Hand-over note: six-legged walking robot kit

I visited a hobby-electronics seller who wants a spider-like walking robot for students and home builders. Their buyers assemble it with hand tools and add their own controller and battery. They expect 200 kits a year, made to order. It has to be cheap; price decides the sale.

They already stock one standard-size servo, and every powered joint must use it:
- 6 V, 0.64 N m stall, 375°/s, about 41 g with its horn; plastic output shaft on two ball bearings
- case 40 x 20 x 37 mm, shaft 10 mm from one end
- ears 54 mm overall, 3 mm thick, holes on 48 x 10 mm, upper face 29.5 mm above the case bottom
- 25-tooth shaft; 21 mm disc horn, screw holes 14 mm apart, outer face 45.5 mm above the case bottom
- 290 mm lead with a three-way plug

What it must do:
- Carry 0.25 kg of battery and controller, with a space of 100 x 60 x 50 mm for them in the middle of the body.
- Walk at 40 mm/s or more on a flat indoor floor, without dragging a loaded foot, and lift its feet 25 mm over cables.
- Run in sessions of about ten minutes.
- Keep at least 100 mm free under the body, where buyers like to hang sensors.
- Stand on a shelf 500 mm square and 250 mm high.
- Weigh no more than 1.6 kg with servos, without the buyer's parts.
- While walking, a foot may see 8 N from below, or 8 N sideways if it snags. Neither should break anything.
- Let a buyer take one leg off for repair without opening the body.

Use is dry and indoors. No standard was named. Processes, materials and suppliers are open.

# The design

**What one foot carries**

I plan for a robot of 1.4 kg; with the payload that is 1.65 kg, or 16 N. The quickest stable gait stands on three feet: the middle foot of one side and the two corner feet of the other. The middle foot then bears up to half, 8 N, which matches the brief. The servo stalls at 0.64 N m. For ten-minute runs I allow half of that, 0.32 N m, as a lasting torque. So a middle foot may stand no more than 0.32 / 8 = 40 mm outside its lift axis. That number governs the legs.

**Three joints per leg**

Two joints, swing and lift, would save six servos and about 250 g. But a corner leg points obliquely to the direction of travel. Over a 30 mm stride its foot must move some 20 mm or more along the leg, and without a knee it would scrub. Each leg therefore gets swing, lift and knee, 18 servos in all, each driving its link directly.

**A round body with an open middle**

I place eight lobes at 45° on a 100 mm radius. Six carry legs; the front and rear ones stay free.

On the side of the bay, the hip blocks sweep about 41 mm round their swing axes. The 100 x 60 mm bay stays clear of them by about 5 mm at its corners. Four posts at 70 mm radius hold the two body plates 75 mm apart. Windows of 122 x 120 mm above and 122 x 75 mm below leave the bay open, with M3 holes in their corner steps for the buyer's decks. The posts beside the middle legs limit those to ±40° of swing; corner legs get ±50°.

**Hanging each leg on one shaft**

A second pivot in the lower plate would relieve the swing shaft. It would also need the two plates aligned, and each leg would have a second joint to undo for repair. I hang each leg from a horn under the top plate, on the servo's own two bearings. One centre screw, reached through a 7 mm hole, releases it. The leg drops 6 mm off the horn and slides out; there is at least 10 mm below it.

The price is bending in a plastic shaft. A middle foot is at most 69 mm from its swing axis in walking: 8 N x 69 mm = 0.55 N m. At the spline root, 5.4 mm across with a 2 mm screw hole, the section modulus is 15 mm³, so the stress is about 36 MPa.

**Two servos at right angles in the hip**

Bent metal brackets would add a bending step to every hip. Instead two flat plates and two brass posts hold both servos. One servo is bolted into the L-shaped hip plate. The other is held endwise between hip plate and hip base, its ears standing in slots. Swing and lift axes are 22 mm apart.

Case lengths vary, so clamping the case hard would bend the acrylic. The posts are 41.3 mm long for a 40 mm case, and a 2 mm foam pad squeezed to 1.3 mm fills the gap with about 20 N. Each horn face lies 46 mm from the other servo's axis, so the block also works on its side with the same pieces. The front right leg is built that way.

**Leg lengths**

On the thigh's inner face, the knee servo and the head of the shin must pass the hip block. The shin's head reaches 39.7 mm from the knee axis, and the outer side of the hip block, with its screw heads, about 41 mm from the lift axis. A thigh of 85 mm keeps them apart through the whole lift travel.

The lift axis stands 153 mm above the floor. At the end of a stride a rear leg must span 159 mm to the centre of its rounded tip. A shin reaching only 70 mm below the knee would give 155 mm with the leg straight, and fail. I use 100 mm.

Standing, the feet are set wide. Shared evenly by six feet, the weight asks up to 2.7 N x 85 mm = 0.23 N m. On three feet a middle leg would need up to 8 N x 72 mm = 0.58 N m, too much. So the feet first step in, to 34 mm outside the lift axes. At the stride's end a middle foot is 39 mm out: 0.31 N m at the lift and less at the knee.

Pushing is easy. At 50 mm/s and about 65 mm radius, the swing servo turns at 44°/s of its 375.

**Flat sheet for 200 kits**

Six plate outlines are needed, two once and four six times per kit. Moulds for 1,200 of a piece a year cannot pay. Aluminium of 1.5 mm would be about as stiff and a quarter lighter, but dearer to cut and deburr. I choose 4.5 mm acrylic, laser cut, with the small horn-screw holes drilled. Left and right legs use the same plates turned over. The masking paper stays on.

Acrylic dislikes notches and hard screws. The leg plates have rounded corners, and the hip slots end in round reliefs. In the body plates, cracks would start first from sharp corners at the roots of the lobes and in the steps of the windows. So the lobes run smoothly into the hollows between them, and the steps have 3 mm radii. M3 screws are tightened to 0.1 N m, about 170 N: 11 MPa under a pan head and 16 MPa under the end of a post. Collar screws spread the load on the body plates. Thread locker must be a kind that does not craze acrylic.

The thigh is loaded hardest by a snagged corner foot in the wide stance. Taken wholly as bending, that is 8 N x 175 mm = 1.4 N m on a net section 14 mm wide, about 30 MPa, or some 50 at the edge of the 7 mm hole, against a short-term strength near 70. The shin has 8 N x 90 mm = 0.72 N m on 7.7 mm of width beside its servo seat, about 28 MPa; the notch effect of the seat's 1 mm corners is still to be worked out.

**Bought parts and leads**

Servos, horns and screws are bought. Two M3 x 10 screws on a diagonal hold each bolted servo; 4.5 mm plate, 3 mm ear and 2.4 mm nut use up their length.

The leads ship knotted at each leg. Swing and lift leads reach the middle of the body. A knee lead needs a 150 mm extension, tied through a spare ear hole in the shin, round the thigh and through the third hole in the hip base. All 18 servos starting together take 18 A, so the buyer needs a 6 V, 20 A supply.

**Building and repairing it**

Centre every servo first. Bolt one into the hip plate, fit the posts, stand the second servo in its slot, add pad and base. Build the shins and thighs, then join them on their shafts. Assemble the body, and push the legs into their horns last. Repair starts with the same centre screw. Hand tools are enough: cross-head screwdrivers, one of them set to 0.1 N m, and spanners of 5 mm for the posts and 5.5 mm for the nuts.

**Check against the brief**

- Payload 0.25 kg: 0.31 N m against an assumed lasting torque of 0.32, with almost no margin; to be tested.
- Bay 100 x 60 x 50 mm: met.
- Speed, foot lift and undragged feet: the gait is planned for 50 mm/s, 30 mm of lift and no dragging; to be tested with a controller.
- Ten-minute sessions: servo heating to be tested.
- Space under the body: met, 117 mm below the screw heads.
- Shelf: met in the standing pose, about 415 x 350 x 206 mm, or some 450 mm wide with knotted leads. With the power cut the legs may sink and spread, at worst to some 600 mm; to be tested. For the shelf the kit therefore needs a rest under the body, which isn't in the model yet.
- Mass: estimated 1.4 kg without the second shaft supports, to be weighed with them.
- 8 N from below: at a rear foot's farthest point, 79 mm out, the swing shaft sees about 42 MPa. The lift servo sees 8 N x 50 mm = 0.40 N m there, above its lasting 0.32 but below stall. Endurance is to be tested.
- 8 N sideways: missed. 8 N x 192 mm = 1.5 N m puts about 100 MPa in the plastic swing shaft if the steel centre screw is not counted. The lift shaft fares little better: 8 N x 175 mm = 1.4 N m in the wide stance, or about 92 MPa. The knee shaft sees 8 N x 100 mm = 0.8 N m, or about 53 MPa, and is to be tested. The thigh stands it by calculation, and the shin and the hip plate are to be tested; the foot bends aside by an estimated 23 mm. A bare foot normally slides at about 3 N, so only a real snag gets there. No kit should ship until every swing and lift shaft has a second support that has held a snagged foot on test. This raises the price and gives each leg a second fastening to undo. It also adds weight, so the feet must step in closer than 34 mm to spare the lift servos. Still to be worked out are a lower bearing for the swing axis that suits both ways of building the hip block, a far bearing for the lift axis that clears the knee servo, and, from their weight, how far the feet step in, since a closer foot loads the knee more. The model does not have these changes yet: it still lacks both the second supports and the closer step.
- Leg removal: met, one screw, plus the leg's three plugs and cable ties once a controller is fitted. The swing shaft's second support must also come undone from outside the body.
- Cost: not costed. Before release the whole kit, second supports included, must be priced at 200 a year and put to the seller.

Three further weaknesses stay open. The legs sink when power is cut, since the servos have no brakes; the rest must catch the body. Slot play lets the squeezed servo tilt about 0.6° each way, some 4 mm in total at the front right foot; shims or closer slots must take that up, unless the seller agrees to it. And a corner thigh can meet the lower plate when swung beyond about 45° while hanging steeply, so the buyer's controller must avoid that corner until the lower plate is cut back there or a stop limits the swing.

design.py (build123d, millimetres) builds the pieces and their assembly, and ends with product, the parts list, where each made piece names the folder of its shop programs. Its other words: bodies: what moves as one, the first standing still; joints: a tree, each at 0 in the pose drawn; cables: drawn only; order: each copy with the way it comes from, and how far; show: about six seconds of the product at work; carries: the load of its use; yearly: how many are made in a year; spec: the ratings, loads, sizes and flows of such a product; drives: what moves each axis; tools: tool points with their payload; balances: it walks, flies, swims or balances.

FILE: design.py
"""Hexapod2: a six-legged walker of laser-cut acrylic, with three hobby servos in each leg."""
from math import acos, asin, atan2, cos, degrees, hypot, radians, sin, tan

from build123d import *


# Sheet and screws
SHEET = 4.5
M3, M3_PITCH, M3_CLEAR = 3, 0.5, 3.4
M3_CORE = M3 - M3_PITCH
POST_SCREW_LENGTH = 10
EAR_SCREW_LENGTH = 10  # ends flush in its nut
M3_PAN = dict(head_d=5.6, head_h=2.4, tip_d=2.3, tip_length=0.35)  # ISO 7045
TAPPING_2_PAN = dict(head_d=3.8, head_h=1.6, tip_d=0.4, tip_length=1.6)
TAPPING_2_5_PAN = dict(head_d=4.8, head_h=2, tip_d=0.5, tip_length=2)
NUT_FLATS, NUT_HEIGHT, NUT_CHAMFER = 5.5, 2.4, 30  # ISO 4032 M3
COLLAR_D, COLLAR_T = 7.5, 0.7  # DIN 967 M3

# Standard-size servo (SG5010), heights from the bottom of its case
CASE_L, CASE_W = 40, 20
CASE_CORNER, CASE_CHAMFER = 1.5, 0.8
SHAFT_FROM_END = 10
CASE_MID = CASE_L / 2 - SHAFT_FROM_END
CASE_SEAMS, SEAM_FLANK, SEAM_ANGLE = (5.5, 24), 0.5, 15
EAR_TOP, EAR_T = 29.5, 3
EAR_SPAN, EAR_W, EAR_CORNER = 54, 18.5, 1
EAR_PITCH_L, EAR_PITCH_W = 48, 10
EAR_HOLE, EAR_GAP = 4.3, 2.4
CAP_SHOULDER, CAP_TOP, CAP_SLOPE = 35, 37, 3
BOSS_D, BOSS_TOP, BOSS_CHAMFER = 14, 39, 1
IDLER_D, IDLER_AT, IDLER_TOP = 8, 9, 38
LABEL_L, LABEL_W, LABEL_AT, LABEL_SUNK = 7, 14, 19.5, 0.3  # recess for the label on the cap
GROMMET_L, GROMMET_W, GROMMET_H, GROMMET_AT = 4, 6.5, 3.6, 4.2
CASE_SCREW_D, CASE_SCREW_LENGTH = 2, 25
CASE_SCREW_INSET, CASE_SCREW_SUNK = 2.2, 1.8
SHAFT_FOOT, SHAFT_PLAY = 31, 0.06
SPLINE_TEETH, SPLINE_D, SPLINE_ROOT, SPLINE_TOP = 25, 5.9, 5.4, 43  # 25T servo spline
SPLINE_LEAD_IN = 0.4
PILOT = 0.8  # pilot hole of a self-tapping screw, as a share of its diameter

# Disc horn
HORN_D, HORN_T, HORN_FACE = 21, 2.5, 45.5
HUB_D, HUB_FOOT = 9, 39.5
HORN_RECESS_D, HORN_RECESS = 6, 1
HORN_PITCH = 14
HORN_RIB_W, HORN_RIB_DEPTH = 4.5, 5  # crossed ribs behind the disc take the screws; depth from its face
HORN_SCREW_D, HORN_SCREW_LENGTH, HORN_SCREW_CLEAR = 2, 9, 2.2
CENTRE_SCREW_D, CENTRE_SCREW_LENGTH, CENTRE_SCREW_CLEAR = 2.5, 8, 2.7
DRIVER_HOLE = 7  # lets the centre screw through a plate

# Body
LOBES, LOBE_CIRCLE = 8, 100
TOP_LOBE, TOP_HOLLOW = 15, 93
TOP_WINDOW = (122, 120)
TOP_DECK = (112, 112)
LOWER_LOBE, LOWER_HOLLOW, LOWER_LOBE_HOLE = 10, 80, 8
LOWER_WINDOW = (122, 75)
LOWER_DECK = (112, 67)
WINDOW_STEP, WINDOW_CORNER = 9, 3
POSTS, POST_CIRCLE = 4, 70
BODY_POST = 75
POST_FLATS, POST_CHAMFER = 5, 0.4
POST_THREAD, POST_DRILL, POST_MOUTH = 7, 9, 3.4
DRILL_ANGLE = 118
POST_CORNER = POST_FLATS / 2 / cos(radians(30))
DRILL_POINT = M3_CORE / 2 / tan(radians(DRILL_ANGLE / 2))

# Hip block: x runs from the bolted servo to the squeezed one, y along the bolted servo
SEAT_L, SEAT_W, SEAT_CORNER = 41, 20.5, 1  # cut-out for a standard servo
SLOT_PLAY = 0.2  # along and across the squeezed servo's ear
SLOT_L, SLOT_W = EAR_W + SLOT_PLAY, EAR_T + SLOT_PLAY
SLOT_LAND, SLOT_MIDDLE = 3, 3.4  # the ear bears on lands at the slot's ends; between them the slot is wider, for the pierce
SLOT_RELIEF = 0.5  # radius in the slot's corners
# The plates seat on the posts, and a foam pad presses the squeezed servo against the hip plate with about 20 N: 5 MPa in the acrylic.
# It takes up cases from 39.7 to 40.5 long with 15 to 35 N
PAD_T, PAD_FITTED = 2, 1.3
PAD_L, PAD_W, PAD_CORNER, PAD_SLOT_CORNER = 22.5, 15, 1, 0.5
HIP_POST = CASE_L + PAD_FITTED
HIP_REACH = 22  # swing axis to lift axis
HORN_TO_EAR = HORN_FACE - EAR_TOP
HIP_OFFSET = HORN_TO_EAR + CASE_L - SHAFT_FROM_END  # each horn's face to the other servo's axis
SLOT_AT = HIP_OFFSET - HORN_TO_EAR - EAR_T / 2
HIP_POSTS = ((-14.5, SLOT_AT), (36.5, SLOT_AT))
HIP_HALF, HIP_FOOT = 18, -18.5
ARM_END, ARM_INNER, ARM_OUTER = 41.5, 20, 38.5
HIP_CORNER, HIP_NOOK, LOBE_CORNER = 5, 3, 9
POST_LOBE = ((-20, ARM_OUTER), (-20, 25), (-HIP_HALF, 22))  # both plates swell round the inner post
BASE_HEEL, BASE_HEEL_END, BASE_TAPER_END = 12, 10, 20
BASE_HOLE_AT = (-3, 19)

# Thigh
THIGH, THIGH_W, THIGH_BOW = 85, 21, 17

# Shin: x outward and y up, from the knee axis
SHIN = 140
SHIN_TOP = CASE_MID + EAR_PITCH_L / 2 + 1.5 * M3
SHIN_HEAD, SHIN_CORNER = 26, 4
TIP_R = 2
TIP = Vector(-2, SHIN_TOP - SHIN + TIP_R)
TIP_FROM, TIP_TO = -18, 175  # where the two edges run into the round tip
SHIN_CALF = (15.3, 0)  # the outer edge is one arc through this point
SHIN_INNER = ((-13.8, 15), (-13.2, -8), (-10.5, -22), (-4, -52))  # the inner edge is a chain of tangent arcs
SHIN_SLOT_OUTER = ((10.8, -20), (8.1, -45), (4, -68))
SHIN_SLOT_INNER = ((-7.2, -20), (-1.4, -45), (0.8, -68))
SHIN_SLOT_CORNER = 2

# Stance: the underside of the top plate above the floor
STANCE = 199

# Legs: name, angle of its lobe, heading, side (1 right, -1 left), outward lean of the shin, swing each way, link that its plugs hang by
LEG_TABLE = (
    ("front left", 225, 252, -1, 9, 50, "thigh"),
    ("middle left", 180, 183, -1, 4, 40, "hip"),
    ("rear left", 135, 124, -1, 10, 50, "thigh"),
    ("front right", 315, 280, 1, 5, 50, "thigh"),
    ("middle right", 0, -5, 1, -1, 40, "shin"),
    ("rear right", 45, 43, 1, 12, 50, "thigh"),
)
BLOCK_ON_ITS_SIDE = "front right"  # there the squeezed servo swings the leg and the bolted one lifts it
JOINTS = ("swing", "lift", "knee")
LIFT_EACH_WAY = 60  # from a level thigh
KNEE_BEND = (15, 135)  # from a straight leg
STRIDE, STEP_HEIGHT = 30, 30
# The wide stance is for standing. To walk, each leg is turned forward from its lobe, and its foot is drawn in to so far outside the lift axis.
# A tripod with the payload then asks 0.23 N m of lift and knee at most; 8 N on a middle foot at the stride's end, 0.31 N m.
WALK_TURN, WALK_OUT = {"front": 20, "middle": 20, "rear": 5}, 34

# Servo lead: three cores side by side, ending in a JR plug with 2.54 pitch
CORE_D, CORE_PITCH = 1.3, 1.35
CORE_COLOURS = ("#4a1c18 plastic", "#d22a2a plastic", "#f07a3a plastic")  # ground, supply, signal
PLUG_L, PLUG_W, PLUG_T, PLUG_KEY = 14, 7.9, 2.6, 0.6
PLUG_PITCH, PLUG_SOCKET, PLUG_SOCKET_DEPTH = 2.54, 1, 6
LATCH_AT, LATCH_L, LATCH_W, LATCH_DEPTH = 9.5, 3, 1.6, 0.5

# How the swing, lift and knee leads of each leg hang and are knotted: outward, across and down from the swing horn.
LEAD_WAYS = {
    "front left": (
        ((11, -25, 29), (24, -16, 25), (37, -2, 25), (45, 11, 36), (49, 16, 58), (52, 21, 74), (57, 37, 78), (66, 53, 80),
         (75, 74, 77), (93, 75, 70), (93, 54, 63), (74, 65, 82), (66, 78, 85), (67, 95, 97), (71, 104, 107)),
        ((25, 16, 75), (29, 20, 94), (32, 16, 115), (44, 15, 119), (55, 27, 104), (52, 38, 83), (58, 41, 72), (68, 46, 72),
         (70, 54, 87), (55, 62, 108), (45, 57, 94), (63, 61, 85), (64, 84, 93), (75, 87, 96), (83, 73, 95), (88, 60, 94)),
        ((88, 0, 122), (77, -2, 123), (69, 8, 113), (64, 24, 93), (66, 47, 76), (49, 63, 91), (37, 51, 100), (56, 37, 92),
         (64, 31, 74), (70, 41, 67), (73, 53, 75), (66, 71, 95), (55, 70, 98), (48, 68, 89), (52, 75, 79), (60, 84, 72)),
    ),
    "middle left": (
        ((4, -29, 25), (14, -33, 26), (26, -20, 49), (49, -18, 61), (67, -15, 56), (72, 0, 54), (60, 6, 54), (52, -7, 51),
         (65, -21, 45), (79, -17, 44), (77, -1, 50), (60, -1, 46), (43, -23, 18), (35, -11, 13), (37, 2, 15)),
        ((29, 4, 71), (42, -1, 77), (63, -3, 83), (73, -11, 66), (73, -12, 38), (58, 2, 41), (61, -5, 55), (68, -14, 48),
         (63, -8, 35), (51, 2, 42), (59, 17, 63), (66, 23, 53), (42, -1, 32), (37, 7, 25), (37, 21, 23)),
        ((105, 13, 118), (103, 1, 91), (91, -8, 71), (76, -6, 50), (66, 6, 45), (49, -2, 50), (55, -15, 41),
         (66, -25, 28), (81, -3, 46), (74, 11, 50), (60, 7, 39), (43, -6, 31), (43, 3, 21), (45, 15, 21)),
    ),
    "rear left": (
        ((3, -25, 45), (20, -22, 66), (40, -10, 88), (51, 1, 101), (47, 17, 116), (24, 6, 111),
         (32, -11, 98), (50, -11, 114), (76, -34, 155), (81, -54, 168), (85, -68, 164), (89, -75, 152)),
        ((24, 4, 70), (33, 8, 88), (50, 2, 114), (35, -5, 124), (21, -5, 102), (40, 13, 101),
         (46, 3, 127), (82, -37, 171), (93, -57, 181), (98, -69, 164), (107, -78, 157)),
        ((90, 2, 120), (81, -7, 123), (62, -2, 105), (44, 4, 94), (32, -4, 99), (32, -12, 114), (27, -2, 130),
         (30, 10, 123), (39, 4, 114), (45, -8, 123), (65, -35, 164), (73, -59, 185), (87, -84, 185), (83, -96, 178)),
    ),
    "front right": (
        ((4, -25, 49), (13, -29, 64), (31, -31, 88), (43, -26, 97), (54, 1, 94), (55, 15, 82), (54, 25, 77), (51, 36, 84),
         (44, 29, 97), (47, 17, 88), (60, 35, 79), (63, 52, 80), (65, 80, 83), (71, 101, 85), (70, 111, 82), (65, 123, 76)),
        ((22, 13, 75), (20, 7, 88), (16, -15, 87), (18, -32, 87), (35, -35, 84), (42, -10, 94), (48, 11, 99),
         (73, 9, 76), (63, 20, 66), (45, 30, 82), (55, 34, 92), (70, 43, 79), (69, 65, 86), (62, 76, 90)),
        ((81, 0, 122), (69, 1, 114), (70, 5, 95), (61, 9, 78), (47, 22, 83), (56, 15, 103), (73, 7, 100), (67, 5, 79),
         (58, 16, 72), (44, 28, 90), (60, 21, 97), (67, 26, 74), (73, 42, 76), (80, 55, 87), (85, 66, 95)),
    ),
    "middle right": (
        ((3, -27, 27), (13, -29, 18), (31, -22, 21), (44, -18, 37), (49, -17, 67), (59, -18, 89), (73, -7, 101), (72, 2, 90),
         (52, -12, 85), (48, -8, 100), (52, 7, 99), (57, 6, 86), (54, -8, 77), (53, -15, 66), (62, -11, 57), (71, -2, 52)),
        ((26, 7, 72), (39, 6, 72), (52, -1, 51), (66, 8, 49), (62, 18, 71), (50, 7, 88), (46, -1, 105), (60, -10, 111), (74, -15, 89),
         (66, -7, 79), (56, 4, 76), (48, 4, 82), (50, 0, 95), (59, 10, 101), (60, 20, 90), (67, 16, 78), (75, 13, 67)),
        ((82, 8, 120), (68, 10, 113), (56, 11, 104), (48, 32, 88), (33, 30, 91), (21, 1, 90), (42, -4, 110), (57, 23, 101),
         (67, 32, 93), (79, 42, 85), (87, 43, 70), (103, 48, 59), (118, 51, 64), (126, 52, 76), (132, 46, 88)),
    ),
    "rear right": (
        ((4, -23, 46), (20, -23, 64), (40, -10, 76), (56, 5, 83), (53, 18, 97), (38, 11, 99), (42, -4, 90), (61, -8, 88),
         (71, 6, 82), (58, 14, 74), (48, 0, 85), (54, -7, 100), (52, 0, 124), (44, 6, 144), (40, 8, 157)),
        ((24, 5, 71), (37, 11, 82), (54, 3, 96), (44, -5, 107), (26, 15, 93), (47, 28, 89), (62, 20, 100),
         (55, 3, 108), (32, 2, 96), (44, 14, 89), (54, 12, 108), (52, 16, 132), (50, 20, 150), (49, 22, 164)),
        ((89, 2, 121), (80, -4, 122), (64, 1, 103), (48, 10, 84), (43, -8, 81), (57, -19, 86), (65, -7, 91), (54, 5, 87),
         (37, -1, 85), (43, -14, 78), (61, 5, 69), (61, 19, 53), (53, 15, 39), (50, -5, 49), (54, -14, 57), (57, -22, 68)),
    ),
}
# How far each of these leads twists between its grommet and its second bend
LEAD_TWISTS = {
    "front left": (60, -60, 75), "middle left": (-45, 15, -15), "rear left": (30, -60, 15),
    "front right": (-45, 0, 60), "middle right": (-15, -30, 60), "rear right": (-30, -15, 15),
}

UP = Vector(0, 0, 1)
ON_FLOOR = (Align.CENTER, Align.CENTER, Align.MIN)
HANGING = (Align.CENTER, Align.CENTER, Align.MAX)


def polar(radius, angle):
    return Vector(radius * cos(radians(angle)), radius * sin(radians(angle)))


# ---------------------------------------------------------------- shared sketches


def body_rim(lobe_radius, hollow):
    """A body plate's outline. Each hollow is an arc that runs tangent into the lobes on both sides, since acrylic cracks from sharp inner corners."""
    step = 360 / LOBES
    gap = hollow - lobe_radius
    hollow_centre = (LOBE_CIRCLE**2 - gap**2) / (2 * (LOBE_CIRCLE * cos(radians(step / 2)) - gap))

    def tangent(angle, way):
        lobe = polar(LOBE_CIRCLE, angle)
        return lobe + (polar(hollow_centre, angle + way * step / 2) - lobe).normalized() * lobe_radius

    with BuildSketch() as sketch:
        with BuildLine():
            for angle in (k * step for k in range(LOBES)):
                ThreePointArc(tangent(angle, -1), polar(LOBE_CIRCLE + lobe_radius, angle), tangent(angle, 1))
                ThreePointArc(tangent(angle, 1), polar(hollow, angle + step / 2), tangent(angle + step, -1))
        make_face()
    return sketch.sketch


def window(size, deck):
    """A body plate's window, with a step in each corner, and in each step a hole for the buyer's deck."""
    with BuildSketch() as sketch:
        RectangleRounded(size[0], size[1] - 2 * WINDOW_STEP, WINDOW_CORNER)
        RectangleRounded(size[0] - 2 * WINDOW_STEP, size[1], WINDOW_CORNER)
        with GridLocations(*deck, 2, 2):
            Circle(M3_CLEAR / 2)
    return sketch.sketch


def servo_seat():
    """Cut-out and 48 x 10 holes for a standard servo, its shaft at the origin and its case along +y."""
    with BuildSketch() as sketch:
        with Locations((0, CASE_MID)):
            RectangleRounded(SEAT_W, SEAT_L, SEAT_CORNER)
            with GridLocations(EAR_PITCH_W, EAR_PITCH_L, 2, 2):
                Circle(M3_CLEAR / 2)
    return sketch.sketch


def hip_joinery():
    """The slot for the squeezed servo's ear, between the holes for the two posts. Its lands run out in round reliefs."""
    with BuildSketch() as sketch:
        with Locations((HIP_REACH, SLOT_AT)):
            Rectangle(SLOT_L, SLOT_W)
            RectangleRounded(SLOT_L - 2 * SLOT_LAND, SLOT_MIDDLE, SLOT_RELIEF)
            with GridLocations(SLOT_L, SLOT_W - 2 * SLOT_RELIEF, 2, 2):
                Circle(SLOT_RELIEF)
        with Locations(*HIP_POSTS):
            Circle(M3_CLEAR / 2)
    return sketch.sketch


def spline():
    step = 180 / SPLINE_TEETH
    with BuildSketch() as sketch:
        Polygon(*[polar((SPLINE_ROOT if k % 2 else SPLINE_D) / 2, k * step) for k in range(2 * SPLINE_TEETH)], align=None)
    return sketch.sketch


# Where the plates are drilled for the horns' screws
TOP_HORN_HOLES = [polar(LOBE_CIRCLE, k * 360 / LOBES) + polar(HORN_PITCH / 2, k * 360 / LOBES + turn) for k in range(LOBES) for turn in (90, -90)]
THIGH_HORN_HOLES = [Vector(end + way * HORN_PITCH / 2, 0) for end in (0, THIGH) for way in (-1, 1)]


# ---------------------------------------------------------------- made pieces; plates lie about their middle plane


def make_top_plate():
    """Six of its eight lobes carry a leg, each on a horn screwed underneath."""
    with BuildPart() as plate:
        with BuildSketch():
            add(body_rim(TOP_LOBE, TOP_HOLLOW))
            add(window(TOP_WINDOW, TOP_DECK), mode=Mode.SUBTRACT)
            with PolarLocations(LOBE_CIRCLE, LOBES):
                Circle(DRIVER_HOLE / 2, mode=Mode.SUBTRACT)
            with PolarLocations(POST_CIRCLE, POSTS):
                Circle(M3_CLEAR / 2, mode=Mode.SUBTRACT)
        extrude(amount=SHEET / 2, both=True)
        with Locations(*TOP_HORN_HOLES):
            Hole(HORN_SCREW_CLEAR / 2)
    return plate.part


def make_lower_plate():
    """The deck under the hips. The kit leaves the holes in its lobes empty: each leg hangs on its swing servo's shaft and two ball bearings."""
    with BuildPart() as plate:
        with BuildSketch():
            add(body_rim(LOWER_LOBE, LOWER_HOLLOW))
            add(window(LOWER_WINDOW, LOWER_DECK), mode=Mode.SUBTRACT)
            with PolarLocations(LOBE_CIRCLE, LOBES):
                Circle(LOWER_LOBE_HOLE / 2, mode=Mode.SUBTRACT)
            with PolarLocations(POST_CIRCLE, POSTS):
                Circle(M3_CLEAR / 2, mode=Mode.SUBTRACT)
        extrude(amount=SHEET / 2, both=True)
    return plate.part


def make_hip_plate():
    """One servo is bolted into its seat; its arm takes one ear of the other."""
    nook = (HIP_HALF, ARM_INNER)
    with BuildPart() as plate:
        with BuildSketch() as outline:
            Polygon((-HIP_HALF, HIP_FOOT), (HIP_HALF, HIP_FOOT), nook, (ARM_END, ARM_INNER), (ARM_END, ARM_OUTER), *POST_LOBE, align=None)
            fillet(outline.vertices().sort_by_distance(nook)[1:].sort_by_distance(POST_LOBE[0])[1:], HIP_CORNER)
            fillet(outline.vertices().sort_by_distance(POST_LOBE[0])[0], LOBE_CORNER)
            fillet(outline.vertices().sort_by_distance(nook)[0], HIP_NOOK)
            add(servo_seat(), mode=Mode.SUBTRACT)
            add(hip_joinery(), mode=Mode.SUBTRACT)
        extrude(amount=SHEET / 2, both=True)
    return plate.part


def make_hip_base():
    """Seats on the two posts, takes the second ear of the squeezed servo and backs its pad. Its third hole is free for a cable tie."""
    with BuildPart() as plate:
        with BuildSketch() as outline:
            # The taper lies under the servos
            Polygon((-HIP_HALF, BASE_HEEL), (BASE_HEEL_END, BASE_HEEL), (BASE_TAPER_END, ARM_INNER), (ARM_END, ARM_INNER), (ARM_END, ARM_OUTER), *POST_LOBE, align=None)
            fillet(outline.vertices().sort_by_distance(POST_LOBE[0])[1:], HIP_CORNER)
            fillet(outline.vertices().sort_by_distance(POST_LOBE[0])[0], LOBE_CORNER)
            add(hip_joinery(), mode=Mode.SUBTRACT)
            with Locations(BASE_HOLE_AT):
                Circle(M3_CLEAR / 2, mode=Mode.SUBTRACT)
        extrude(amount=SHEET / 2, both=True)
    return plate.part


def make_hip_pad():
    """Slips over the squeezed servo's ear, between the case and the hip base. Drawn at its free thickness."""
    with BuildPart() as pad:
        with BuildSketch():
            RectangleRounded(PAD_L, PAD_W, PAD_CORNER)
            RectangleRounded(EAR_W, EAR_T, PAD_SLOT_CORNER, mode=Mode.SUBTRACT)
        extrude(amount=PAD_T / 2, both=True)
    return pad.part


def make_thigh():
    """A bowed link with a horn at each end."""
    with BuildPart() as link:
        with BuildSketch():
            with BuildLine(mode=Mode.PRIVATE):
                bow = ThreePointArc((0, 0), (THIGH / 2, -THIGH_BOW), (THIGH, 0))
            SlotArc(bow, THIGH_W)
            with Locations((0, 0), (THIGH, 0)):
                Circle(DRIVER_HOLE / 2, mode=Mode.SUBTRACT)
        extrude(amount=SHEET / 2, both=True)
        with Locations(*THIGH_HORN_HOLES):
            Hole(HORN_SCREW_CLEAR / 2)
    return link.part


def make_shin():
    """Carries the knee servo in its head, and runs out in a bare tip."""
    outer_top, inner_top = (SHIN_HEAD / 2, SHIN_TOP), (-SHIN_HEAD / 2, SHIN_TOP)
    outer_tip, inner_tip = TIP + polar(TIP_R, TIP_FROM), TIP + polar(TIP_R, TIP_TO)
    with BuildPart() as link:
        with BuildSketch() as outline:
            with BuildLine():
                Line(outer_top, inner_top)
                edge = ThreePointArc(inner_top, *SHIN_INNER[:2])
                for point in (*SHIN_INNER[2:], inner_tip):
                    edge = TangentArc(edge @ 1, point, tangent=edge % 1)
                ThreePointArc(inner_tip, TIP + polar(TIP_R, -90), outer_tip)
                ThreePointArc(outer_tip, SHIN_CALF, outer_top)
            make_face()
            fillet(outline.vertices().group_by(Axis.Y)[-1], SHIN_CORNER)
            add(servo_seat(), mode=Mode.SUBTRACT)
        extrude(amount=SHEET / 2, both=True)
        with BuildSketch() as slot:
            with BuildLine():
                Line(SHIN_SLOT_OUTER[0], SHIN_SLOT_INNER[0])
                edge = ThreePointArc(*SHIN_SLOT_INNER)
                TangentArc(edge @ 1, SHIN_SLOT_OUTER[-1], tangent=edge % 1)
                ThreePointArc(*SHIN_SLOT_OUTER[::-1])
            make_face()
            fillet(slot.vertices().group_by(Axis.Y)[-1], SHIN_SLOT_CORNER)
        extrude(amount=SHEET, both=True, mode=Mode.SUBTRACT)
    return link.part


def post(length):
    """A brass hexagon spacer, tapped M3 at both ends."""
    with BuildPart() as spacer:
        with BuildSketch():
            RegularPolygon(POST_CORNER, 6)
        extrude(amount=length)
        for end, way in ((0, 1), (length, -1)):
            with BuildSketch(Plane.XZ):
                hole = ((0, 0), (POST_MOUTH / 2, 0), (M3 / 2, (POST_MOUTH - M3) / 2), (M3 / 2, POST_THREAD),
                        (M3_CORE / 2, POST_THREAD), (M3_CORE / 2, POST_DRILL), (0, POST_DRILL + DRILL_POINT))
                bevel = ((POST_CORNER - POST_CHAMFER, 0), (POST_CORNER + POST_CHAMFER, 0), (POST_CORNER + POST_CHAMFER, 2 * POST_CHAMFER))
                for profile in (hole, bevel):
                    Polygon(*[(r, end + way * depth) for r, depth in profile[::way]], align=None)
            revolve(axis=Axis.Z, mode=Mode.SUBTRACT)
    return spacer.part


def make_body_post():
    return post(BODY_POST)


def make_hip_post():
    return post(HIP_POST)


# ---------------------------------------------------------------- bought pieces

CASE_SCREWS = [(CASE_MID + x * (CASE_L / 2 - CASE_SCREW_INSET), y * (CASE_W / 2 - CASE_SCREW_INSET), CASE_SCREW_SUNK) for x in (-1, 1) for y in (-1, 1)]


def make_servo_case():
    """Bottom cover, middle body and gear cap with its ears; the shaft stands on the z axis."""
    # Motor, gears, bearings, potentiometer and board come inside the bought unit, which is drawn solid
    near, far = -SHAFT_FROM_END, CASE_L - SHAFT_FROM_END
    with BuildPart() as case:
        with BuildSketch():
            with Locations((CASE_MID, 0)):
                RectangleRounded(CASE_L, CASE_W, CASE_CORNER)
        extrude(amount=CAP_TOP)
        chamfer(case.edges().group_by(Axis.Z)[0], CASE_CHAMFER)
        with BuildSketch(Plane.XZ):  # the cap slopes down at the shaft's end and steps down at the motor's
            Polygon((near, CAP_SHOULDER), (near + CAP_SLOPE, CAP_TOP), (near, CAP_TOP), align=None)
            Polygon((far, CAP_SHOULDER), (far, CAP_TOP), (far - 2 * CAP_SLOPE, CAP_TOP), (far - CAP_SLOPE, CAP_SHOULDER), align=None)
        extrude(amount=CASE_W, both=True, mode=Mode.SUBTRACT)
        for height in CASE_SEAMS:  # a shallow V where two parts of the case meet
            with Locations((CASE_MID, 0, height)):
                Box(CASE_L, CASE_W, 2 * SEAM_FLANK, mode=Mode.SUBTRACT)
            for way in (1, -1):
                with BuildSketch(Plane((CASE_MID, 0, height - way * SEAM_FLANK), x_dir=(1, 0, 0), z_dir=UP * way)):
                    RectangleRounded(CASE_L, CASE_W, CASE_CORNER)
                extrude(amount=SEAM_FLANK, taper=SEAM_ANGLE)
        with BuildSketch(Plane.XY.offset(EAR_TOP)):
            with Locations((CASE_MID, 0)):
                RectangleRounded(EAR_SPAN, EAR_W, EAR_CORNER)
                with GridLocations(EAR_PITCH_L, EAR_PITCH_W, 2, 2):
                    Circle(EAR_HOLE / 2, mode=Mode.SUBTRACT)
                with GridLocations(EAR_SPAN, EAR_PITCH_W, 2, 2):
                    Rectangle(EAR_SPAN - EAR_PITCH_L, EAR_GAP, mode=Mode.SUBTRACT)
        extrude(amount=-EAR_T)
        with Locations((0, 0, CAP_TOP)):
            Cylinder(BOSS_D / 2, BOSS_TOP - CAP_TOP, align=ON_FLOOR)
        chamfer(case.edges().group_by(Axis.Z)[-1], BOSS_CHAMFER)
        with Locations((IDLER_AT, 0, CAP_TOP)):
            Cylinder(IDLER_D / 2, IDLER_TOP - CAP_TOP, align=ON_FLOOR)
        with BuildSketch(Plane.XY.offset(CAP_TOP)):
            with Locations((LABEL_AT, 0)):
                RectangleRounded(LABEL_L, LABEL_W, EAR_CORNER)
        extrude(amount=-LABEL_SUNK, mode=Mode.SUBTRACT)
        with BuildSketch(Plane.YZ.offset(near)):
            with Locations((0, GROMMET_AT)):
                RectangleRounded(GROMMET_W, GROMMET_H, EAR_CORNER)
        extrude(amount=-GROMMET_L)
        with Locations((0, 0, SHAFT_FOOT)):
            Cylinder((SPLINE_D + SHAFT_PLAY) / 2, BOSS_TOP - SHAFT_FOOT, align=ON_FLOOR, mode=Mode.SUBTRACT)
        with Locations(*CASE_SCREWS):
            Box(2 * CASE_SCREW_INSET, 2 * CASE_SCREW_INSET, CASE_SCREW_SUNK, align=HANGING, mode=Mode.SUBTRACT)
            Cylinder(CASE_SCREW_D / 2, CASE_SCREW_LENGTH + 1, align=ON_FLOOR, mode=Mode.SUBTRACT)
    return case.part


def make_servo_shaft():
    with BuildPart() as shaft:
        with Locations((0, 0, SHAFT_FOOT)):
            Cylinder(SPLINE_D / 2, BOSS_TOP - SHAFT_FOOT, align=ON_FLOOR)
        with BuildSketch(Plane.XY.offset(BOSS_TOP)):
            add(spline())
        extrude(amount=SPLINE_TOP - BOSS_TOP - SPLINE_LEAD_IN)
        with Locations((0, 0, SPLINE_TOP)):
            Cone(SPLINE_ROOT / 2 - SHAFT_PLAY, SPLINE_ROOT / 2 - SPLINE_LEAD_IN, SPLINE_LEAD_IN, align=HANGING)
            Hole(PILOT * CENTRE_SCREW_D / 2, CENTRE_SCREW_LENGTH)
    return shaft.part


def make_horn():
    """Drawn at its height on the servo."""
    with BuildPart() as horn:
        with BuildSketch(Plane.XY.offset(HORN_FACE)):
            for turn in (0, 90):
                SlotCenterToCenter(HORN_PITCH, HORN_RIB_W, rotation=turn)
        extrude(amount=-HORN_RIB_DEPTH)
        with Locations((0, 0, HORN_FACE)):
            Cylinder(HORN_D / 2, HORN_T, align=HANGING)
            Cylinder(HUB_D / 2, HORN_FACE - HUB_FOOT, align=HANGING)
            CounterBoreHole(CENTRE_SCREW_CLEAR / 2, HORN_RECESS_D / 2, HORN_RECESS)
            with PolarLocations(HORN_PITCH / 2, 4):
                Hole(PILOT * HORN_SCREW_D / 2)
        with BuildSketch(Plane.XY.offset(HUB_FOOT)):
            add(spline())
        extrude(amount=SPLINE_TOP - HUB_FOOT, mode=Mode.SUBTRACT)
        with Locations((0, 0, HUB_FOOT)):
            Cone(SPLINE_D / 2 + SPLINE_LEAD_IN, SPLINE_D / 2 + SHAFT_PLAY, SPLINE_LEAD_IN, align=ON_FLOOR, mode=Mode.SUBTRACT)
    return horn.part


def make_plug():
    """The lead enters at the origin and the mouth looks along +x; two bevelled edges key it."""
    with BuildPart() as plug:
        Box(PLUG_L, PLUG_W, PLUG_T, align=(Align.MIN, Align.CENTER, Align.CENTER))
        chamfer(plug.edges().filter_by(Axis.X).group_by(Axis.Z)[0], PLUG_KEY)
        with BuildSketch(Plane.YZ.offset(PLUG_L)):
            with GridLocations(PLUG_PITCH, 0, len(CORE_COLOURS), 1):
                Rectangle(PLUG_SOCKET, PLUG_SOCKET)
        extrude(amount=-PLUG_SOCKET_DEPTH, mode=Mode.SUBTRACT)
        with Locations((LATCH_AT, 0, PLUG_T / 2)):
            with GridLocations(0, PLUG_PITCH, 1, len(CORE_COLOURS)):
                Box(LATCH_L, LATCH_W, LATCH_DEPTH, align=HANGING, mode=Mode.SUBTRACT)
    return plug.part


def pan_screw(d, length, head_d, head_h, tip_d, tip_length):
    """A pan head with a cross recess; the shank points to -z."""
    with BuildPart() as screw:
        with BuildSketch(Plane.XZ):
            with BuildLine():
                Polyline((0, head_h), (0, -length), (tip_d / 2, -length), (d / 2, tip_length - length), (d / 2, 0), (head_d / 2, 0), (head_d / 2, head_h / 2))
                RadiusArc((head_d / 2, head_h / 2), (head_d / 2 - head_h / 2, head_h), -head_h / 2)
                Line((head_d / 2 - head_h / 2, head_h), (0, head_h))
            make_face()
        revolve(axis=Axis.Z)
        with BuildSketch(Plane.XY.offset(head_h)):
            Rectangle(head_d / 2, d / 5)
            Rectangle(d / 5, head_d / 2)
        extrude(amount=-0.6 * head_h, mode=Mode.SUBTRACT)
    return screw.part


def make_hip_screw():
    return pan_screw(M3, POST_SCREW_LENGTH, **M3_PAN)


def make_body_screw():
    """Its collar spreads the load on the body plates."""
    with BuildPart() as screw:
        add(pan_screw(M3, POST_SCREW_LENGTH, **M3_PAN))
        Cylinder(COLLAR_D / 2, COLLAR_T, align=ON_FLOOR)
    return screw.part


def make_ear_screw():
    return pan_screw(M3, EAR_SCREW_LENGTH, **M3_PAN)


def make_horn_screw():
    return pan_screw(HORN_SCREW_D, HORN_SCREW_LENGTH, **TAPPING_2_PAN)


def make_centre_screw():
    return pan_screw(CENTRE_SCREW_D, CENTRE_SCREW_LENGTH, **TAPPING_2_5_PAN)


def make_case_screw():
    return pan_screw(CASE_SCREW_D, CASE_SCREW_LENGTH, **TAPPING_2_PAN)


def make_nut():
    with BuildPart() as nut:
        with BuildSketch():
            RegularPolygon(NUT_FLATS / 2, 6, major_radius=False)
        extrude(amount=NUT_HEIGHT)
        with BuildSketch(Plane.XZ):  # both faces are chamfered
            rim = Vector(NUT_FLATS / 2, 0) + polar(NUT_HEIGHT / 2, NUT_CHAMFER)
            Polygon((0, 0), (NUT_FLATS / 2, 0), rim, (rim.X, NUT_HEIGHT - rim.Y), (NUT_FLATS / 2, NUT_HEIGHT), (0, NUT_HEIGHT), align=None)
        revolve(axis=Axis.Z, mode=Mode.INTERSECT)
        Hole(M3 / 2)
    return nut.part


# ---------------------------------------------------------------- where the pieces of a leg lie

TURNED_OVER = Rot(180, 0, 0)


def frame(origin, x, z):
    return Plane(origin, x_dir=x, z_dir=z).location


class Leg:
    """One leg, standing with its tip on the floor. A servo's frame has z along its shaft and x along its case."""

    def __init__(self, name, lobe, heading, side, lean, swing, plugs_by):
        self.name, self.lobe, self.heading, self.side, self.lean, self.swing = name, lobe, heading, side, lean, swing
        self.plugs_by, self.on_its_side = plugs_by, name == BLOCK_ON_ITS_SIDE
        self.out, self.across = out, across = polar(1, heading), polar(1, heading + 90 * side)
        # The middle of each horn's face
        self.root = polar(LOBE_CIRCLE, lobe) + UP * STANCE
        self.hip = self.root + out * HIP_REACH + across * HIP_OFFSET - UP * HIP_OFFSET
        shin_x, shin_y = self.pitched(lean), self.pitched(lean + 90)
        to_tip = shin_x * TIP.X + shin_y * TIP.Y - UP * TIP_R
        self.droop = degrees(asin((self.hip.Z + to_tip.Z) / THIGH))
        thigh_x, thigh_y = self.pitched(-self.droop), self.pitched(90 - self.droop)
        self.knee = self.hip + thigh_x * THIGH
        self.foot = self.knee + to_tip - across * (HORN_TO_EAR - SHEET / 2)

        # Swing, lift and knee servo
        axes = ((self.root, UP), (self.hip, across), (self.knee, across))
        self.cases = [frame(at - z * HORN_FACE, x, z) for (at, z), x in zip(axes, (across, UP, shin_y))]
        self.horns = [frame(at - z * HORN_FACE, x, z) for (at, z), x in zip(axes, (polar(1, lobe + 90), thigh_x, thigh_x))]

        # The hip block is built on its bolted servo
        at, x, y, self.block_z = (self.hip, -out, UP, across) if self.on_its_side else (self.root, out, across, UP)
        under = at - self.block_z * HORN_TO_EAR
        self.hip_plate = frame(under + self.block_z * SHEET / 2, x, x.cross(y))
        self.hip_base = frame(under - self.block_z * (HIP_POST + SHEET / 2), x, x.cross(y))
        self.hip_pad = frame(under + x * HIP_REACH + y * SLOT_AT - self.block_z * (HIP_POST - PAD_T / 2), x, self.block_z)
        self.posts = [frame(under + x * a + y * b - self.block_z * HIP_POST, y, self.block_z) for a, b in HIP_POSTS]
        self.thigh = frame(self.hip + across * SHEET / 2, thigh_x, thigh_x.cross(thigh_y))
        self.shin = frame(self.knee - across * (HORN_TO_EAR - SHEET / 2), shin_x, shin_x.cross(shin_y))

        # Two screws on a diagonal of each bolted servo's ears
        self.ears = [
            case * Pos(CASE_MID + end * EAR_PITCH_L / 2, end * hand * EAR_PITCH_W / 2, EAR_TOP)
            for case, hand in ((self.cases[self.on_its_side], -1), (self.cases[2], -side))
            for end in (-1, 1)
        ]
        self.leads = [self.lead(*each) for each in zip(self.cases, LEAD_WAYS[name], LEAD_TWISTS[name])]

    def lead(self, case, way, twist):
        """Frames along a lead from its grommet to its plug: x runs with it, and its cores lie side by side along y."""
        grommet = (case * Pos(-SHAFT_FROM_END - GROMMET_L, 0, GROMMET_AT)).position
        points = [grommet, *[self.root + self.out * out + self.across * across - UP * down for out, across, down in way]]
        chords = [(b - a).normalized() for a, b in zip(points, points[1:])]
        runs = [-case.x_axis.direction, *[(a + b).normalized() for a, b in zip(chords, chords[1:-1])], chords[-1]]
        flats = [case.z_axis.direction]
        for before, after in zip(runs, runs[1:]):  # the flat side is carried round each bend
            flats.append(flats[-1] - (before + after) * (flats[-1].dot(after) / (1 + before.dot(after))))
        flats = [flat.rotate(Axis((0, 0, 0), run), twist * min(k / 2, 1)) for k, (run, flat) in enumerate(zip(runs, flats))]
        return [Plane(point, x_dir=run, z_dir=flat) for point, run, flat in zip(points, runs, flats)]

    def pitched(self, angle):
        """The direction in the leg's plane that points so many degrees above level."""
        return self.out * cos(radians(angle)) + UP * sin(radians(angle))

    def reach(self, shift):
        """The three joints' angles that put the foot so far from the middle of its stride."""
        aside = (self.foot - self.root).dot(self.across)
        heading = self.lobe - self.side * WALK_TURN[self.name.split()[0]]
        aim = polar(HIP_REACH + WALK_OUT, heading) + polar(aside, heading + 90 * self.side) - UP * (STANCE - TIP_R) + shift
        outward = (aim.X**2 + aim.Y**2 - aside**2) ** 0.5
        swing = degrees(atan2(aim.dot(UP.cross(self.out)), aim.dot(self.out)) - self.side * atan2(aside, outward))
        x, z = outward - HIP_REACH, aim.Z + HIP_OFFSET
        span, shin = hypot(x, z), TIP.length
        thigh_pitch = degrees(atan2(z, x) + acos((THIGH**2 + span**2 - shin**2) / (2 * THIGH * span)))
        shin_pitch = degrees(atan2(z, x) - acos((shin**2 + span**2 - THIGH**2) / (2 * shin * span)))
        lift = thigh_pitch + self.droop
        knee = shin_pitch - degrees(atan2(TIP.Y, TIP.X)) - self.lean - lift
        return {f"{self.name} {joint}": round(angle, 1) for joint, angle in zip(JOINTS, (swing, lift, knee))}


LEGS = [Leg(*row) for row in LEG_TABLE]
CASES = [place for leg in LEGS for place in leg.cases]
HORNS = [place for leg in LEGS for place in leg.horns]
EARS = [place for leg in LEGS for place in leg.ears]
HIP_POST_PLACES = [place for leg in LEGS for place in leg.posts]
BODY_POST_PLACES = [Pos(polar(POST_CIRCLE, k * 360 / POSTS) + UP * (STANCE - BODY_POST)) * Rot(0, 0, k * 360 / POSTS + 30) for k in range(POSTS)]


def post_ends(place, length):
    """The outer faces of the two plates on a post, z pointing away from it."""
    return [place * Pos(0, 0, length + SHEET), place * Pos(0, 0, -SHEET) * TURNED_OVER]

BODY_SEATS = [end for place in BODY_POST_PLACES for end in post_ends(place, BODY_POST)]
HIP_SEATS = [end for place in HIP_POST_PLACES for end in post_ends(place, HIP_POST)]

if __name__ == "__main__":
    top_plate, lower_plate, hip_plate, hip_base = make_top_plate(), make_lower_plate(), make_hip_plate(), make_hip_base()
    thigh, shin, body_post, hip_post, hip_pad = make_thigh(), make_shin(), make_body_post(), make_hip_post(), make_hip_pad()
    servo_case, servo_shaft, horn, plug = make_servo_case(), make_servo_shaft(), make_horn(), make_plug()
    case_screw, horn_screw, centre_screw = make_case_screw(), make_horn_screw(), make_centre_screw()
    hip_screw, body_screw, ear_screw, nut = make_hip_screw(), make_body_screw(), make_ear_screw(), make_nut()
    assembly = Compound(children=[
        Location((0, 0, STANCE + SHEET / 2)) * top_plate,  # Top plate-1
        Location((0, 0, STANCE - BODY_POST - SHEET / 2)) * lower_plate,  # Lower plate-1
        *[place * body_post for place in BODY_POST_PLACES],  # Body post
        *[leg.hip_plate * hip_plate for leg in LEGS],  # Hip plate
        *[leg.hip_base * hip_base for leg in LEGS],  # Hip base
        *[place * hip_post for place in HIP_POST_PLACES],  # Hip post
        *[leg.hip_pad * hip_pad for leg in LEGS],  # Hip pad
        *[leg.thigh * thigh for leg in LEGS],  # Thigh
        *[leg.shin * shin for leg in LEGS],  # Shin
        *[place * servo_case for place in CASES],  # Servo case
        *[place * servo_shaft for place in HORNS],  # Servo shaft
        *[place * Pos(*at) * TURNED_OVER * case_screw for place in CASES for at in CASE_SCREWS],  # Case screw
        *[lead[-1].location * plug for leg in LEGS for lead in leg.leads],  # Plug
        *[place * horn for place in HORNS],  # Horn
        *[place * Pos(way * HORN_PITCH / 2, 0, HORN_FACE + SHEET) * horn_screw for place in HORNS for way in (-1, 1)],  # Horn screw
        *[place * Pos(0, 0, HORN_FACE - HORN_RECESS) * centre_screw for place in HORNS],  # Centre screw
        *[place * Pos(0, 0, SHEET) * ear_screw for place in EARS],  # Ear screw
        *[place * Pos(0, 0, -EAR_T) * TURNED_OVER * Rot(0, 0, 30) * nut for place in EARS],  # Nut
        *[place * hip_screw for place in HIP_SEATS],  # Hip screw
        *[place * body_screw for place in BODY_SEATS],  # Body screw
    ])


# ---------------------------------------------------------------- the product


def copies(piece, group, each):
    """The names of a piece's copies in one leg or on one servo, counted from 0, where each has so many."""
    return [f"{piece}-{group * each + k + 1}" for k in range(each)]


def servo_fixed(servo):
    return copies("Servo case", servo, 1) + copies("Case screw", servo, 4)


def servo_moving(servo):
    return copies("Servo shaft", servo, 1) + copies("Horn", servo, 1) + copies("Horn screw", servo, 2) + copies("Centre screw", servo, 1)


def xyz(vector):
    return [round(value, 4) for value in vector]


def post_threads(length):
    return [{"male": False, "d": M3, "pitch": M3_PITCH, "from": [0, 0, end], "to": [0, 0, end + way * POST_THREAD]} for end, way in ((0, 1), (length, -1))]


def servo_unit(servo):
    return servo_fixed(servo) + copies("Servo shaft", servo, 1)


def put(names, way=None, travel=20):
    return {"put": names} if way is None else {"put": names, "from": xyz(way), "travel": travel}


def bolting(pair, case):
    """The nuts slide in under the ears from the two ends; then the screws are driven."""
    along = case.x_axis.direction
    near, far = copies("Nut", pair, 2)
    return [put([near], -along), put([far], along), put(copies("Ear screw", pair, 2), case.z_axis.direction)]


def leg_order(n, leg):
    """Hip block, shin and thigh are each built on the bench, and then pushed together on their splines."""
    swing, lift, knee = 3 * n, 3 * n + 1, 3 * n + 2
    bolted, squeezed = (lift, swing) if leg.on_its_side else (swing, lift)
    z, across, hip_screws = leg.block_z, leg.across, copies("Hip screw", n, 4)
    hip_block = [
        put(copies("Hip plate", n, 1)),
        put(servo_unit(bolted), -z, 30),
        *bolting(2 * n, leg.cases[leg.on_its_side]),
        put(copies("Hip post", n, 2), -z, 40),
        put(hip_screws[0::2], z),
        put(servo_unit(squeezed), -z, 60),
        put(copies("Hip pad", n, 1), -z),
        put(copies("Hip base", n, 1), -z),
        put(hip_screws[1::2], -z),
    ]
    shin = [
        put(copies("Shin", n, 1)),
        put(servo_unit(knee), -across, 30),
        *bolting(2 * n + 1, leg.cases[2]),
    ]
    thigh = [
        put(copies("Thigh", n, 1)),
        put(copies("Horn", lift, 1) + copies("Horn", knee, 1), -across),
        put(copies("Horn screw", lift, 2) + copies("Horn screw", knee, 2), across),
    ]
    aside = {plug: (lead[-1].origin - leg.hip).dot(across) for plug, lead in zip(copies("Plug", n, 3), leg.leads)}
    return [
        {"group": f"{leg.name} hip block", "steps": hip_block},
        {"group": f"{leg.name} shin", "steps": shin},
        {"group": f"{leg.name} thigh", "steps": thigh},
        {"group": f"{leg.name} leg", "steps": [
            put([f"@{leg.name} hip block"]),
            put([f"@{leg.name} thigh"], across),
            put(copies("Centre screw", lift, 1), across),
            put([f"@{leg.name} shin"], -across, 30),
            put(copies("Centre screw", knee, 1), across),
            *[put([plug], across if aside[plug] > 0 else -across, 100) for plug in sorted(aside, key=lambda plug: abs(aside[plug]))],
        ]},
    ]


def gait(lifted, ahead, height):
    """Alternating tripod: one set of three feet is so far ahead and so high, while the other pushes as far back."""
    pose = {}
    for n, leg in enumerate(LEGS):
        pose |= leg.reach(Vector(0, -ahead, height) if n % 2 == lifted else Vector(0, ahead, 0))
    return pose


bodies, joints, drives = {"body": ["Top plate-1"]}, [], []
for n, leg in enumerate(LEGS):
    swing, lift, knee = 3 * n, 3 * n + 1, 3 * n + 2
    hip_body, thigh_body, shin_body = (f"{leg.name} {link}" for link in ("hip", "thigh", "shin"))
    # The squeezed servo's ears take its moments in the two slots; the pad holds it on the hip plate, where the foot's load pushes it too.
    bodies[hip_body] = [*copies("Hip plate", n, 1), *copies("Hip base", n, 1), *copies("Hip pad", n, 1), *copies("Hip post", n, 2),
                        *copies("Hip screw", n, 4), *servo_fixed(swing), *servo_fixed(lift), *copies("Ear screw", 2 * n, 2), *copies("Nut", 2 * n, 2)]
    bodies[thigh_body] = [*copies("Thigh", n, 1), *servo_moving(lift), *servo_moving(knee)]
    bodies[shin_body] = [*copies("Shin", n, 1), *servo_fixed(knee), *copies("Ear screw", 2 * n + 1, 2), *copies("Nut", 2 * n + 1, 2)]
    bodies[f"{leg.name} {leg.plugs_by}"] += copies("Plug", n, 3)
    # Swing counts anticlockwise from above; lift raises the knee; the knee lifts the foot outward.
    pitch_axis, turned, bent = xyz(leg.out.cross(UP)), leg.heading - leg.lobe, 90 - leg.droop - leg.lean
    joints += [
        {"name": f"{leg.name} swing", "type": "hinge", "on": "body", "moves": hip_body, "at": xyz(leg.root), "axis": xyz(UP), "range": [-leg.swing - turned, leg.swing - turned]},
        {"name": f"{leg.name} lift", "type": "hinge", "on": hip_body, "moves": thigh_body, "at": xyz(leg.hip), "axis": pitch_axis, "range": [round(leg.droop) - LIFT_EACH_WAY, round(leg.droop) + LIFT_EACH_WAY]},
        {"name": f"{leg.name} knee", "type": "hinge", "on": thigh_body, "moves": shin_body, "at": xyz(leg.knee), "axis": pitch_axis, "range": [round(bent) - KNEE_BEND[1], round(bent) - KNEE_BEND[0]]},
    ]
    # Peak is the servo's stall torque and speed its no-load speed, at 6 V; half the stall torque is taken as its rating.
    drives += [
        {"joint": f"{leg.name} {joint}", "by": copies("Servo case", servo, 1) + copies("Servo shaft", servo, 1), "rated": 0.32, "peak": 0.64, "speed": 375}
        for joint, servo in zip(JOINTS, (swing, lift, knee))
    ]

SWING_SERVOS = range(0, len(CASES), len(JOINTS))
body_screws = copies("Body screw", 0, 2 * POSTS)
# Each servo is driven to the middle of its travel before its horn goes on; the controller trims what is left of a spline tooth.
# All M3 threads are plain and run free, so 0.1 N m seats each screw with about 170 N: 11 MPa under its head, which acrylic bears.
# Each gets a drop of a thread locker made for plastics, since the anaerobic kind crazes acrylic.
# The legs go on last: each comes off the body again by one screw.
order = [
    *[step for n, leg in enumerate(LEGS) for step in leg_order(n, leg)],
    put(["Top plate-1"]),
    put([name for servo in SWING_SERVOS for name in copies("Horn", servo, 1)], -UP),
    put([name for servo in SWING_SERVOS for name in copies("Horn screw", servo, 2)], UP),
    put(copies("Body post", 0, POSTS), -UP),
    put(body_screws[0::2], UP),
    put(["Lower plate-1"], -UP),
    put(body_screws[1::2], -UP),
    *[{"put": [f"@{leg.name} leg"], "path": [xyz(UP * (HUB_FOOT - HORN_FACE)), xyz(leg.out * 150)]} for leg in LEGS],
    put([name for servo in SWING_SERVOS for name in copies("Centre screw", servo, 1)], UP),
]

# Electrics. The kit is frame and servos: controller, switch and battery are the buyer's, so every lead ends in its free plug.
# Servo rail: 6 V, 20 A, from the buyer's two-cell pack and 20 A regulator, through 14 AWG wire, a 25 A fuse and a 25 A switch.
#   A servo takes 0.25 A running light, 0.5 A at its rated torque and 1 A starting or stalled: about 6 A in walking, 18 A when all start.
#   Each leg's three channels lie behind a slow 3 A fuse of their own, which bears their start and guards their leads and plugs.
#   The switch is the stop: it cuts all 18 drives, which have no brakes.
# Logic rail: 5 V, 0.5 A for the controller, from the same pack by a regulator of its own, with a common ground.
# Each servo's motor is driven, and its potentiometer read, by the board inside its own case.
# Each servo has one lead of three 26 AWG cores with a 3 A plug: brown ground, red 6 V, orange pulses at 50 Hz.
#   Plugs 1 to 18 go to channels 1 to 18: swing, lift and knee of each leg, in the order of LEG_TABLE.
# Each lead is about 290 long, and is knotted up until the controller is fitted. Undone, swing and lift leads reach the middle of the body.
#   A knee lead then takes the buyer's 150 mm extension with a clip over its plug: its way along the leg is 320, and 100 more for a loop at each joint.
#   Ties through the shin's spare ear hole, round the thigh and through the hip base's third hole hold it; all three leads go in between the plates.
cables = []
for leg in LEGS:
    for start, lead in zip(("hip", "hip", "shin"), leg.leads):
        links = [start] * 2 + ["thigh"] * (len(lead) - 3) + [leg.plugs_by]
        for core, colour in zip((-1, 0, 1), CORE_COLOURS):
            through = [[f"{leg.name} {link}", xyz(at.origin + at.y_dir * core * CORE_PITCH), xyz(at.x_dir)] for link, at in zip(links, lead)]
            cables.append({"d": CORE_D, "finish": colour, "through": through})

# It steps its feet in, two opposite legs at a time, so that no loaded foot is dragged.
step_in = [LEGS[n].reach(UP * height) | LEGS[-1 - n].reach(UP * height) for n in (1, 0, 2) for height in (STEP_HEIGHT / 2, 0)]
cycle = [gait(0, 0, STEP_HEIGHT), gait(0, STRIDE / 2, 0), gait(1, 0, STEP_HEIGHT), gait(1, STRIDE / 2, 0)]
stand = gait(0, 0, 0)
show = [
    *[{"move": pose, "seconds": 0.25} for pose in step_in],
    *[{"move": pose, "seconds": 0.3, "steady": True} for pose in (*cycle, *cycle, cycle[0], stand)],
    {"move": {"front left lift": 70, "front left knee": 25, "front left swing": -20}, "seconds": 0.7},
    {"move": {"front left knee": -40, "front left swing": 10}, "seconds": 0.5},
    {"move": stand, "seconds": 0.6},
]

PAYLOAD_KG = 0.25  # the buyer's battery and controller, on either body plate; an estimate
# The clear sheet keeps its tan masking paper.
ACRYLIC = {"material": "acrylic", "finish": "#d2c5a0 plastic"}
BRASS = {"material": "brass C360", "finish": "brass"}
SERVO = "SG5010 standard hobby servo 6 V 1 A 0.64 N m"
product = {
    "name": "Hexapod2 six-legged acrylic walking robot",
    "yearly": 200,
    "pieces": {
        "Top plate": {"folder": "top_plate", **ACRYLIC},
        "Lower plate": {"folder": "lower_plate", **ACRYLIC},
        "Hip plate": {"folder": "hip_plate", **ACRYLIC},
        "Hip base": {"folder": "hip_base", **ACRYLIC},
        "Thigh": {"folder": "thigh", **ACRYLIC},
        "Shin": {"folder": "shin", **ACRYLIC},
        # Microcellular polyurethane, which takes little set: about 0.1 MPa when squeezed by a third
        "Hip pad": {"folder": "hip_pad", "material": "foam", "finish": "black foam"},
        "Body post": {"folder": "body_post", **BRASS, "threads": post_threads(BODY_POST)},
        "Hip post": {"folder": "hip_post", **BRASS, "threads": post_threads(HIP_POST)},
        "Servo case": {"bought": SERVO, "finish": "black plastic", "grams": 35},
        "Servo shaft": {"bought": SERVO, "finish": "black plastic", "grams": 2},
        "Case screw": {"bought": SERVO, "finish": "zinc steel", "grams": 0.6},
        "Plug": {"bought": "JR servo plug 3-way 2.54 mm 3 A", "finish": "black plastic", "material": "PA6", "grams": 0.4},
        "Horn": {"bought": "ribbed servo disc horn 25T 21 mm", "finish": "black plastic", "material": "PA6", "grams": 1.4},
        "Horn screw": {"bought": "TAPPING 2x9"},
        "Centre screw": {"bought": "TAPPING 2.5x8"},
        "Ear screw": {"bought": "ISO7045 M3x10"},
        "Nut": {"bought": "ISO4032 M3"},
        "Hip screw": {"bought": "ISO7045 M3x10"},
        "Body screw": {"bought": "DIN 967 M3x10 pan head screw with collar", "finish": "zinc steel", "grams": 1.1,
                       "threads": [{"male": True, "d": M3, "pitch": M3_PITCH, "from": [0, 0, 0], "to": [0, 0, -POST_SCREW_LENGTH]}]},
    },
    "bodies": bodies,
    "joints": joints,
    "drives": drives,
    "balances": True,
    "tools": [{"on": "Top plate-1", "at": [0, 0, STANCE + SHEET], "payload_kg": PAYLOAD_KG}],
    "carries": [{"on": ["Lower plate-1"], "newtons": PAYLOAD_KG * 9.81}],
    "cables": cables,
    "order": order,
    "show": show,
    # In the tripod gait a middle foot bears up to half of the robot and its load, 8 N; a stalled swing servo pushes it sideways as hard.
    "spec": {"grams": 1400, "volts": 6, "loads": [
        {"on": f"Shin-{n + 1}", "newtons": 8, "way": xyz(way), "at": xyz(LEGS[n].foot)} for n in (1, 4) for way in (UP, LEGS[n].across)
    ]},
}
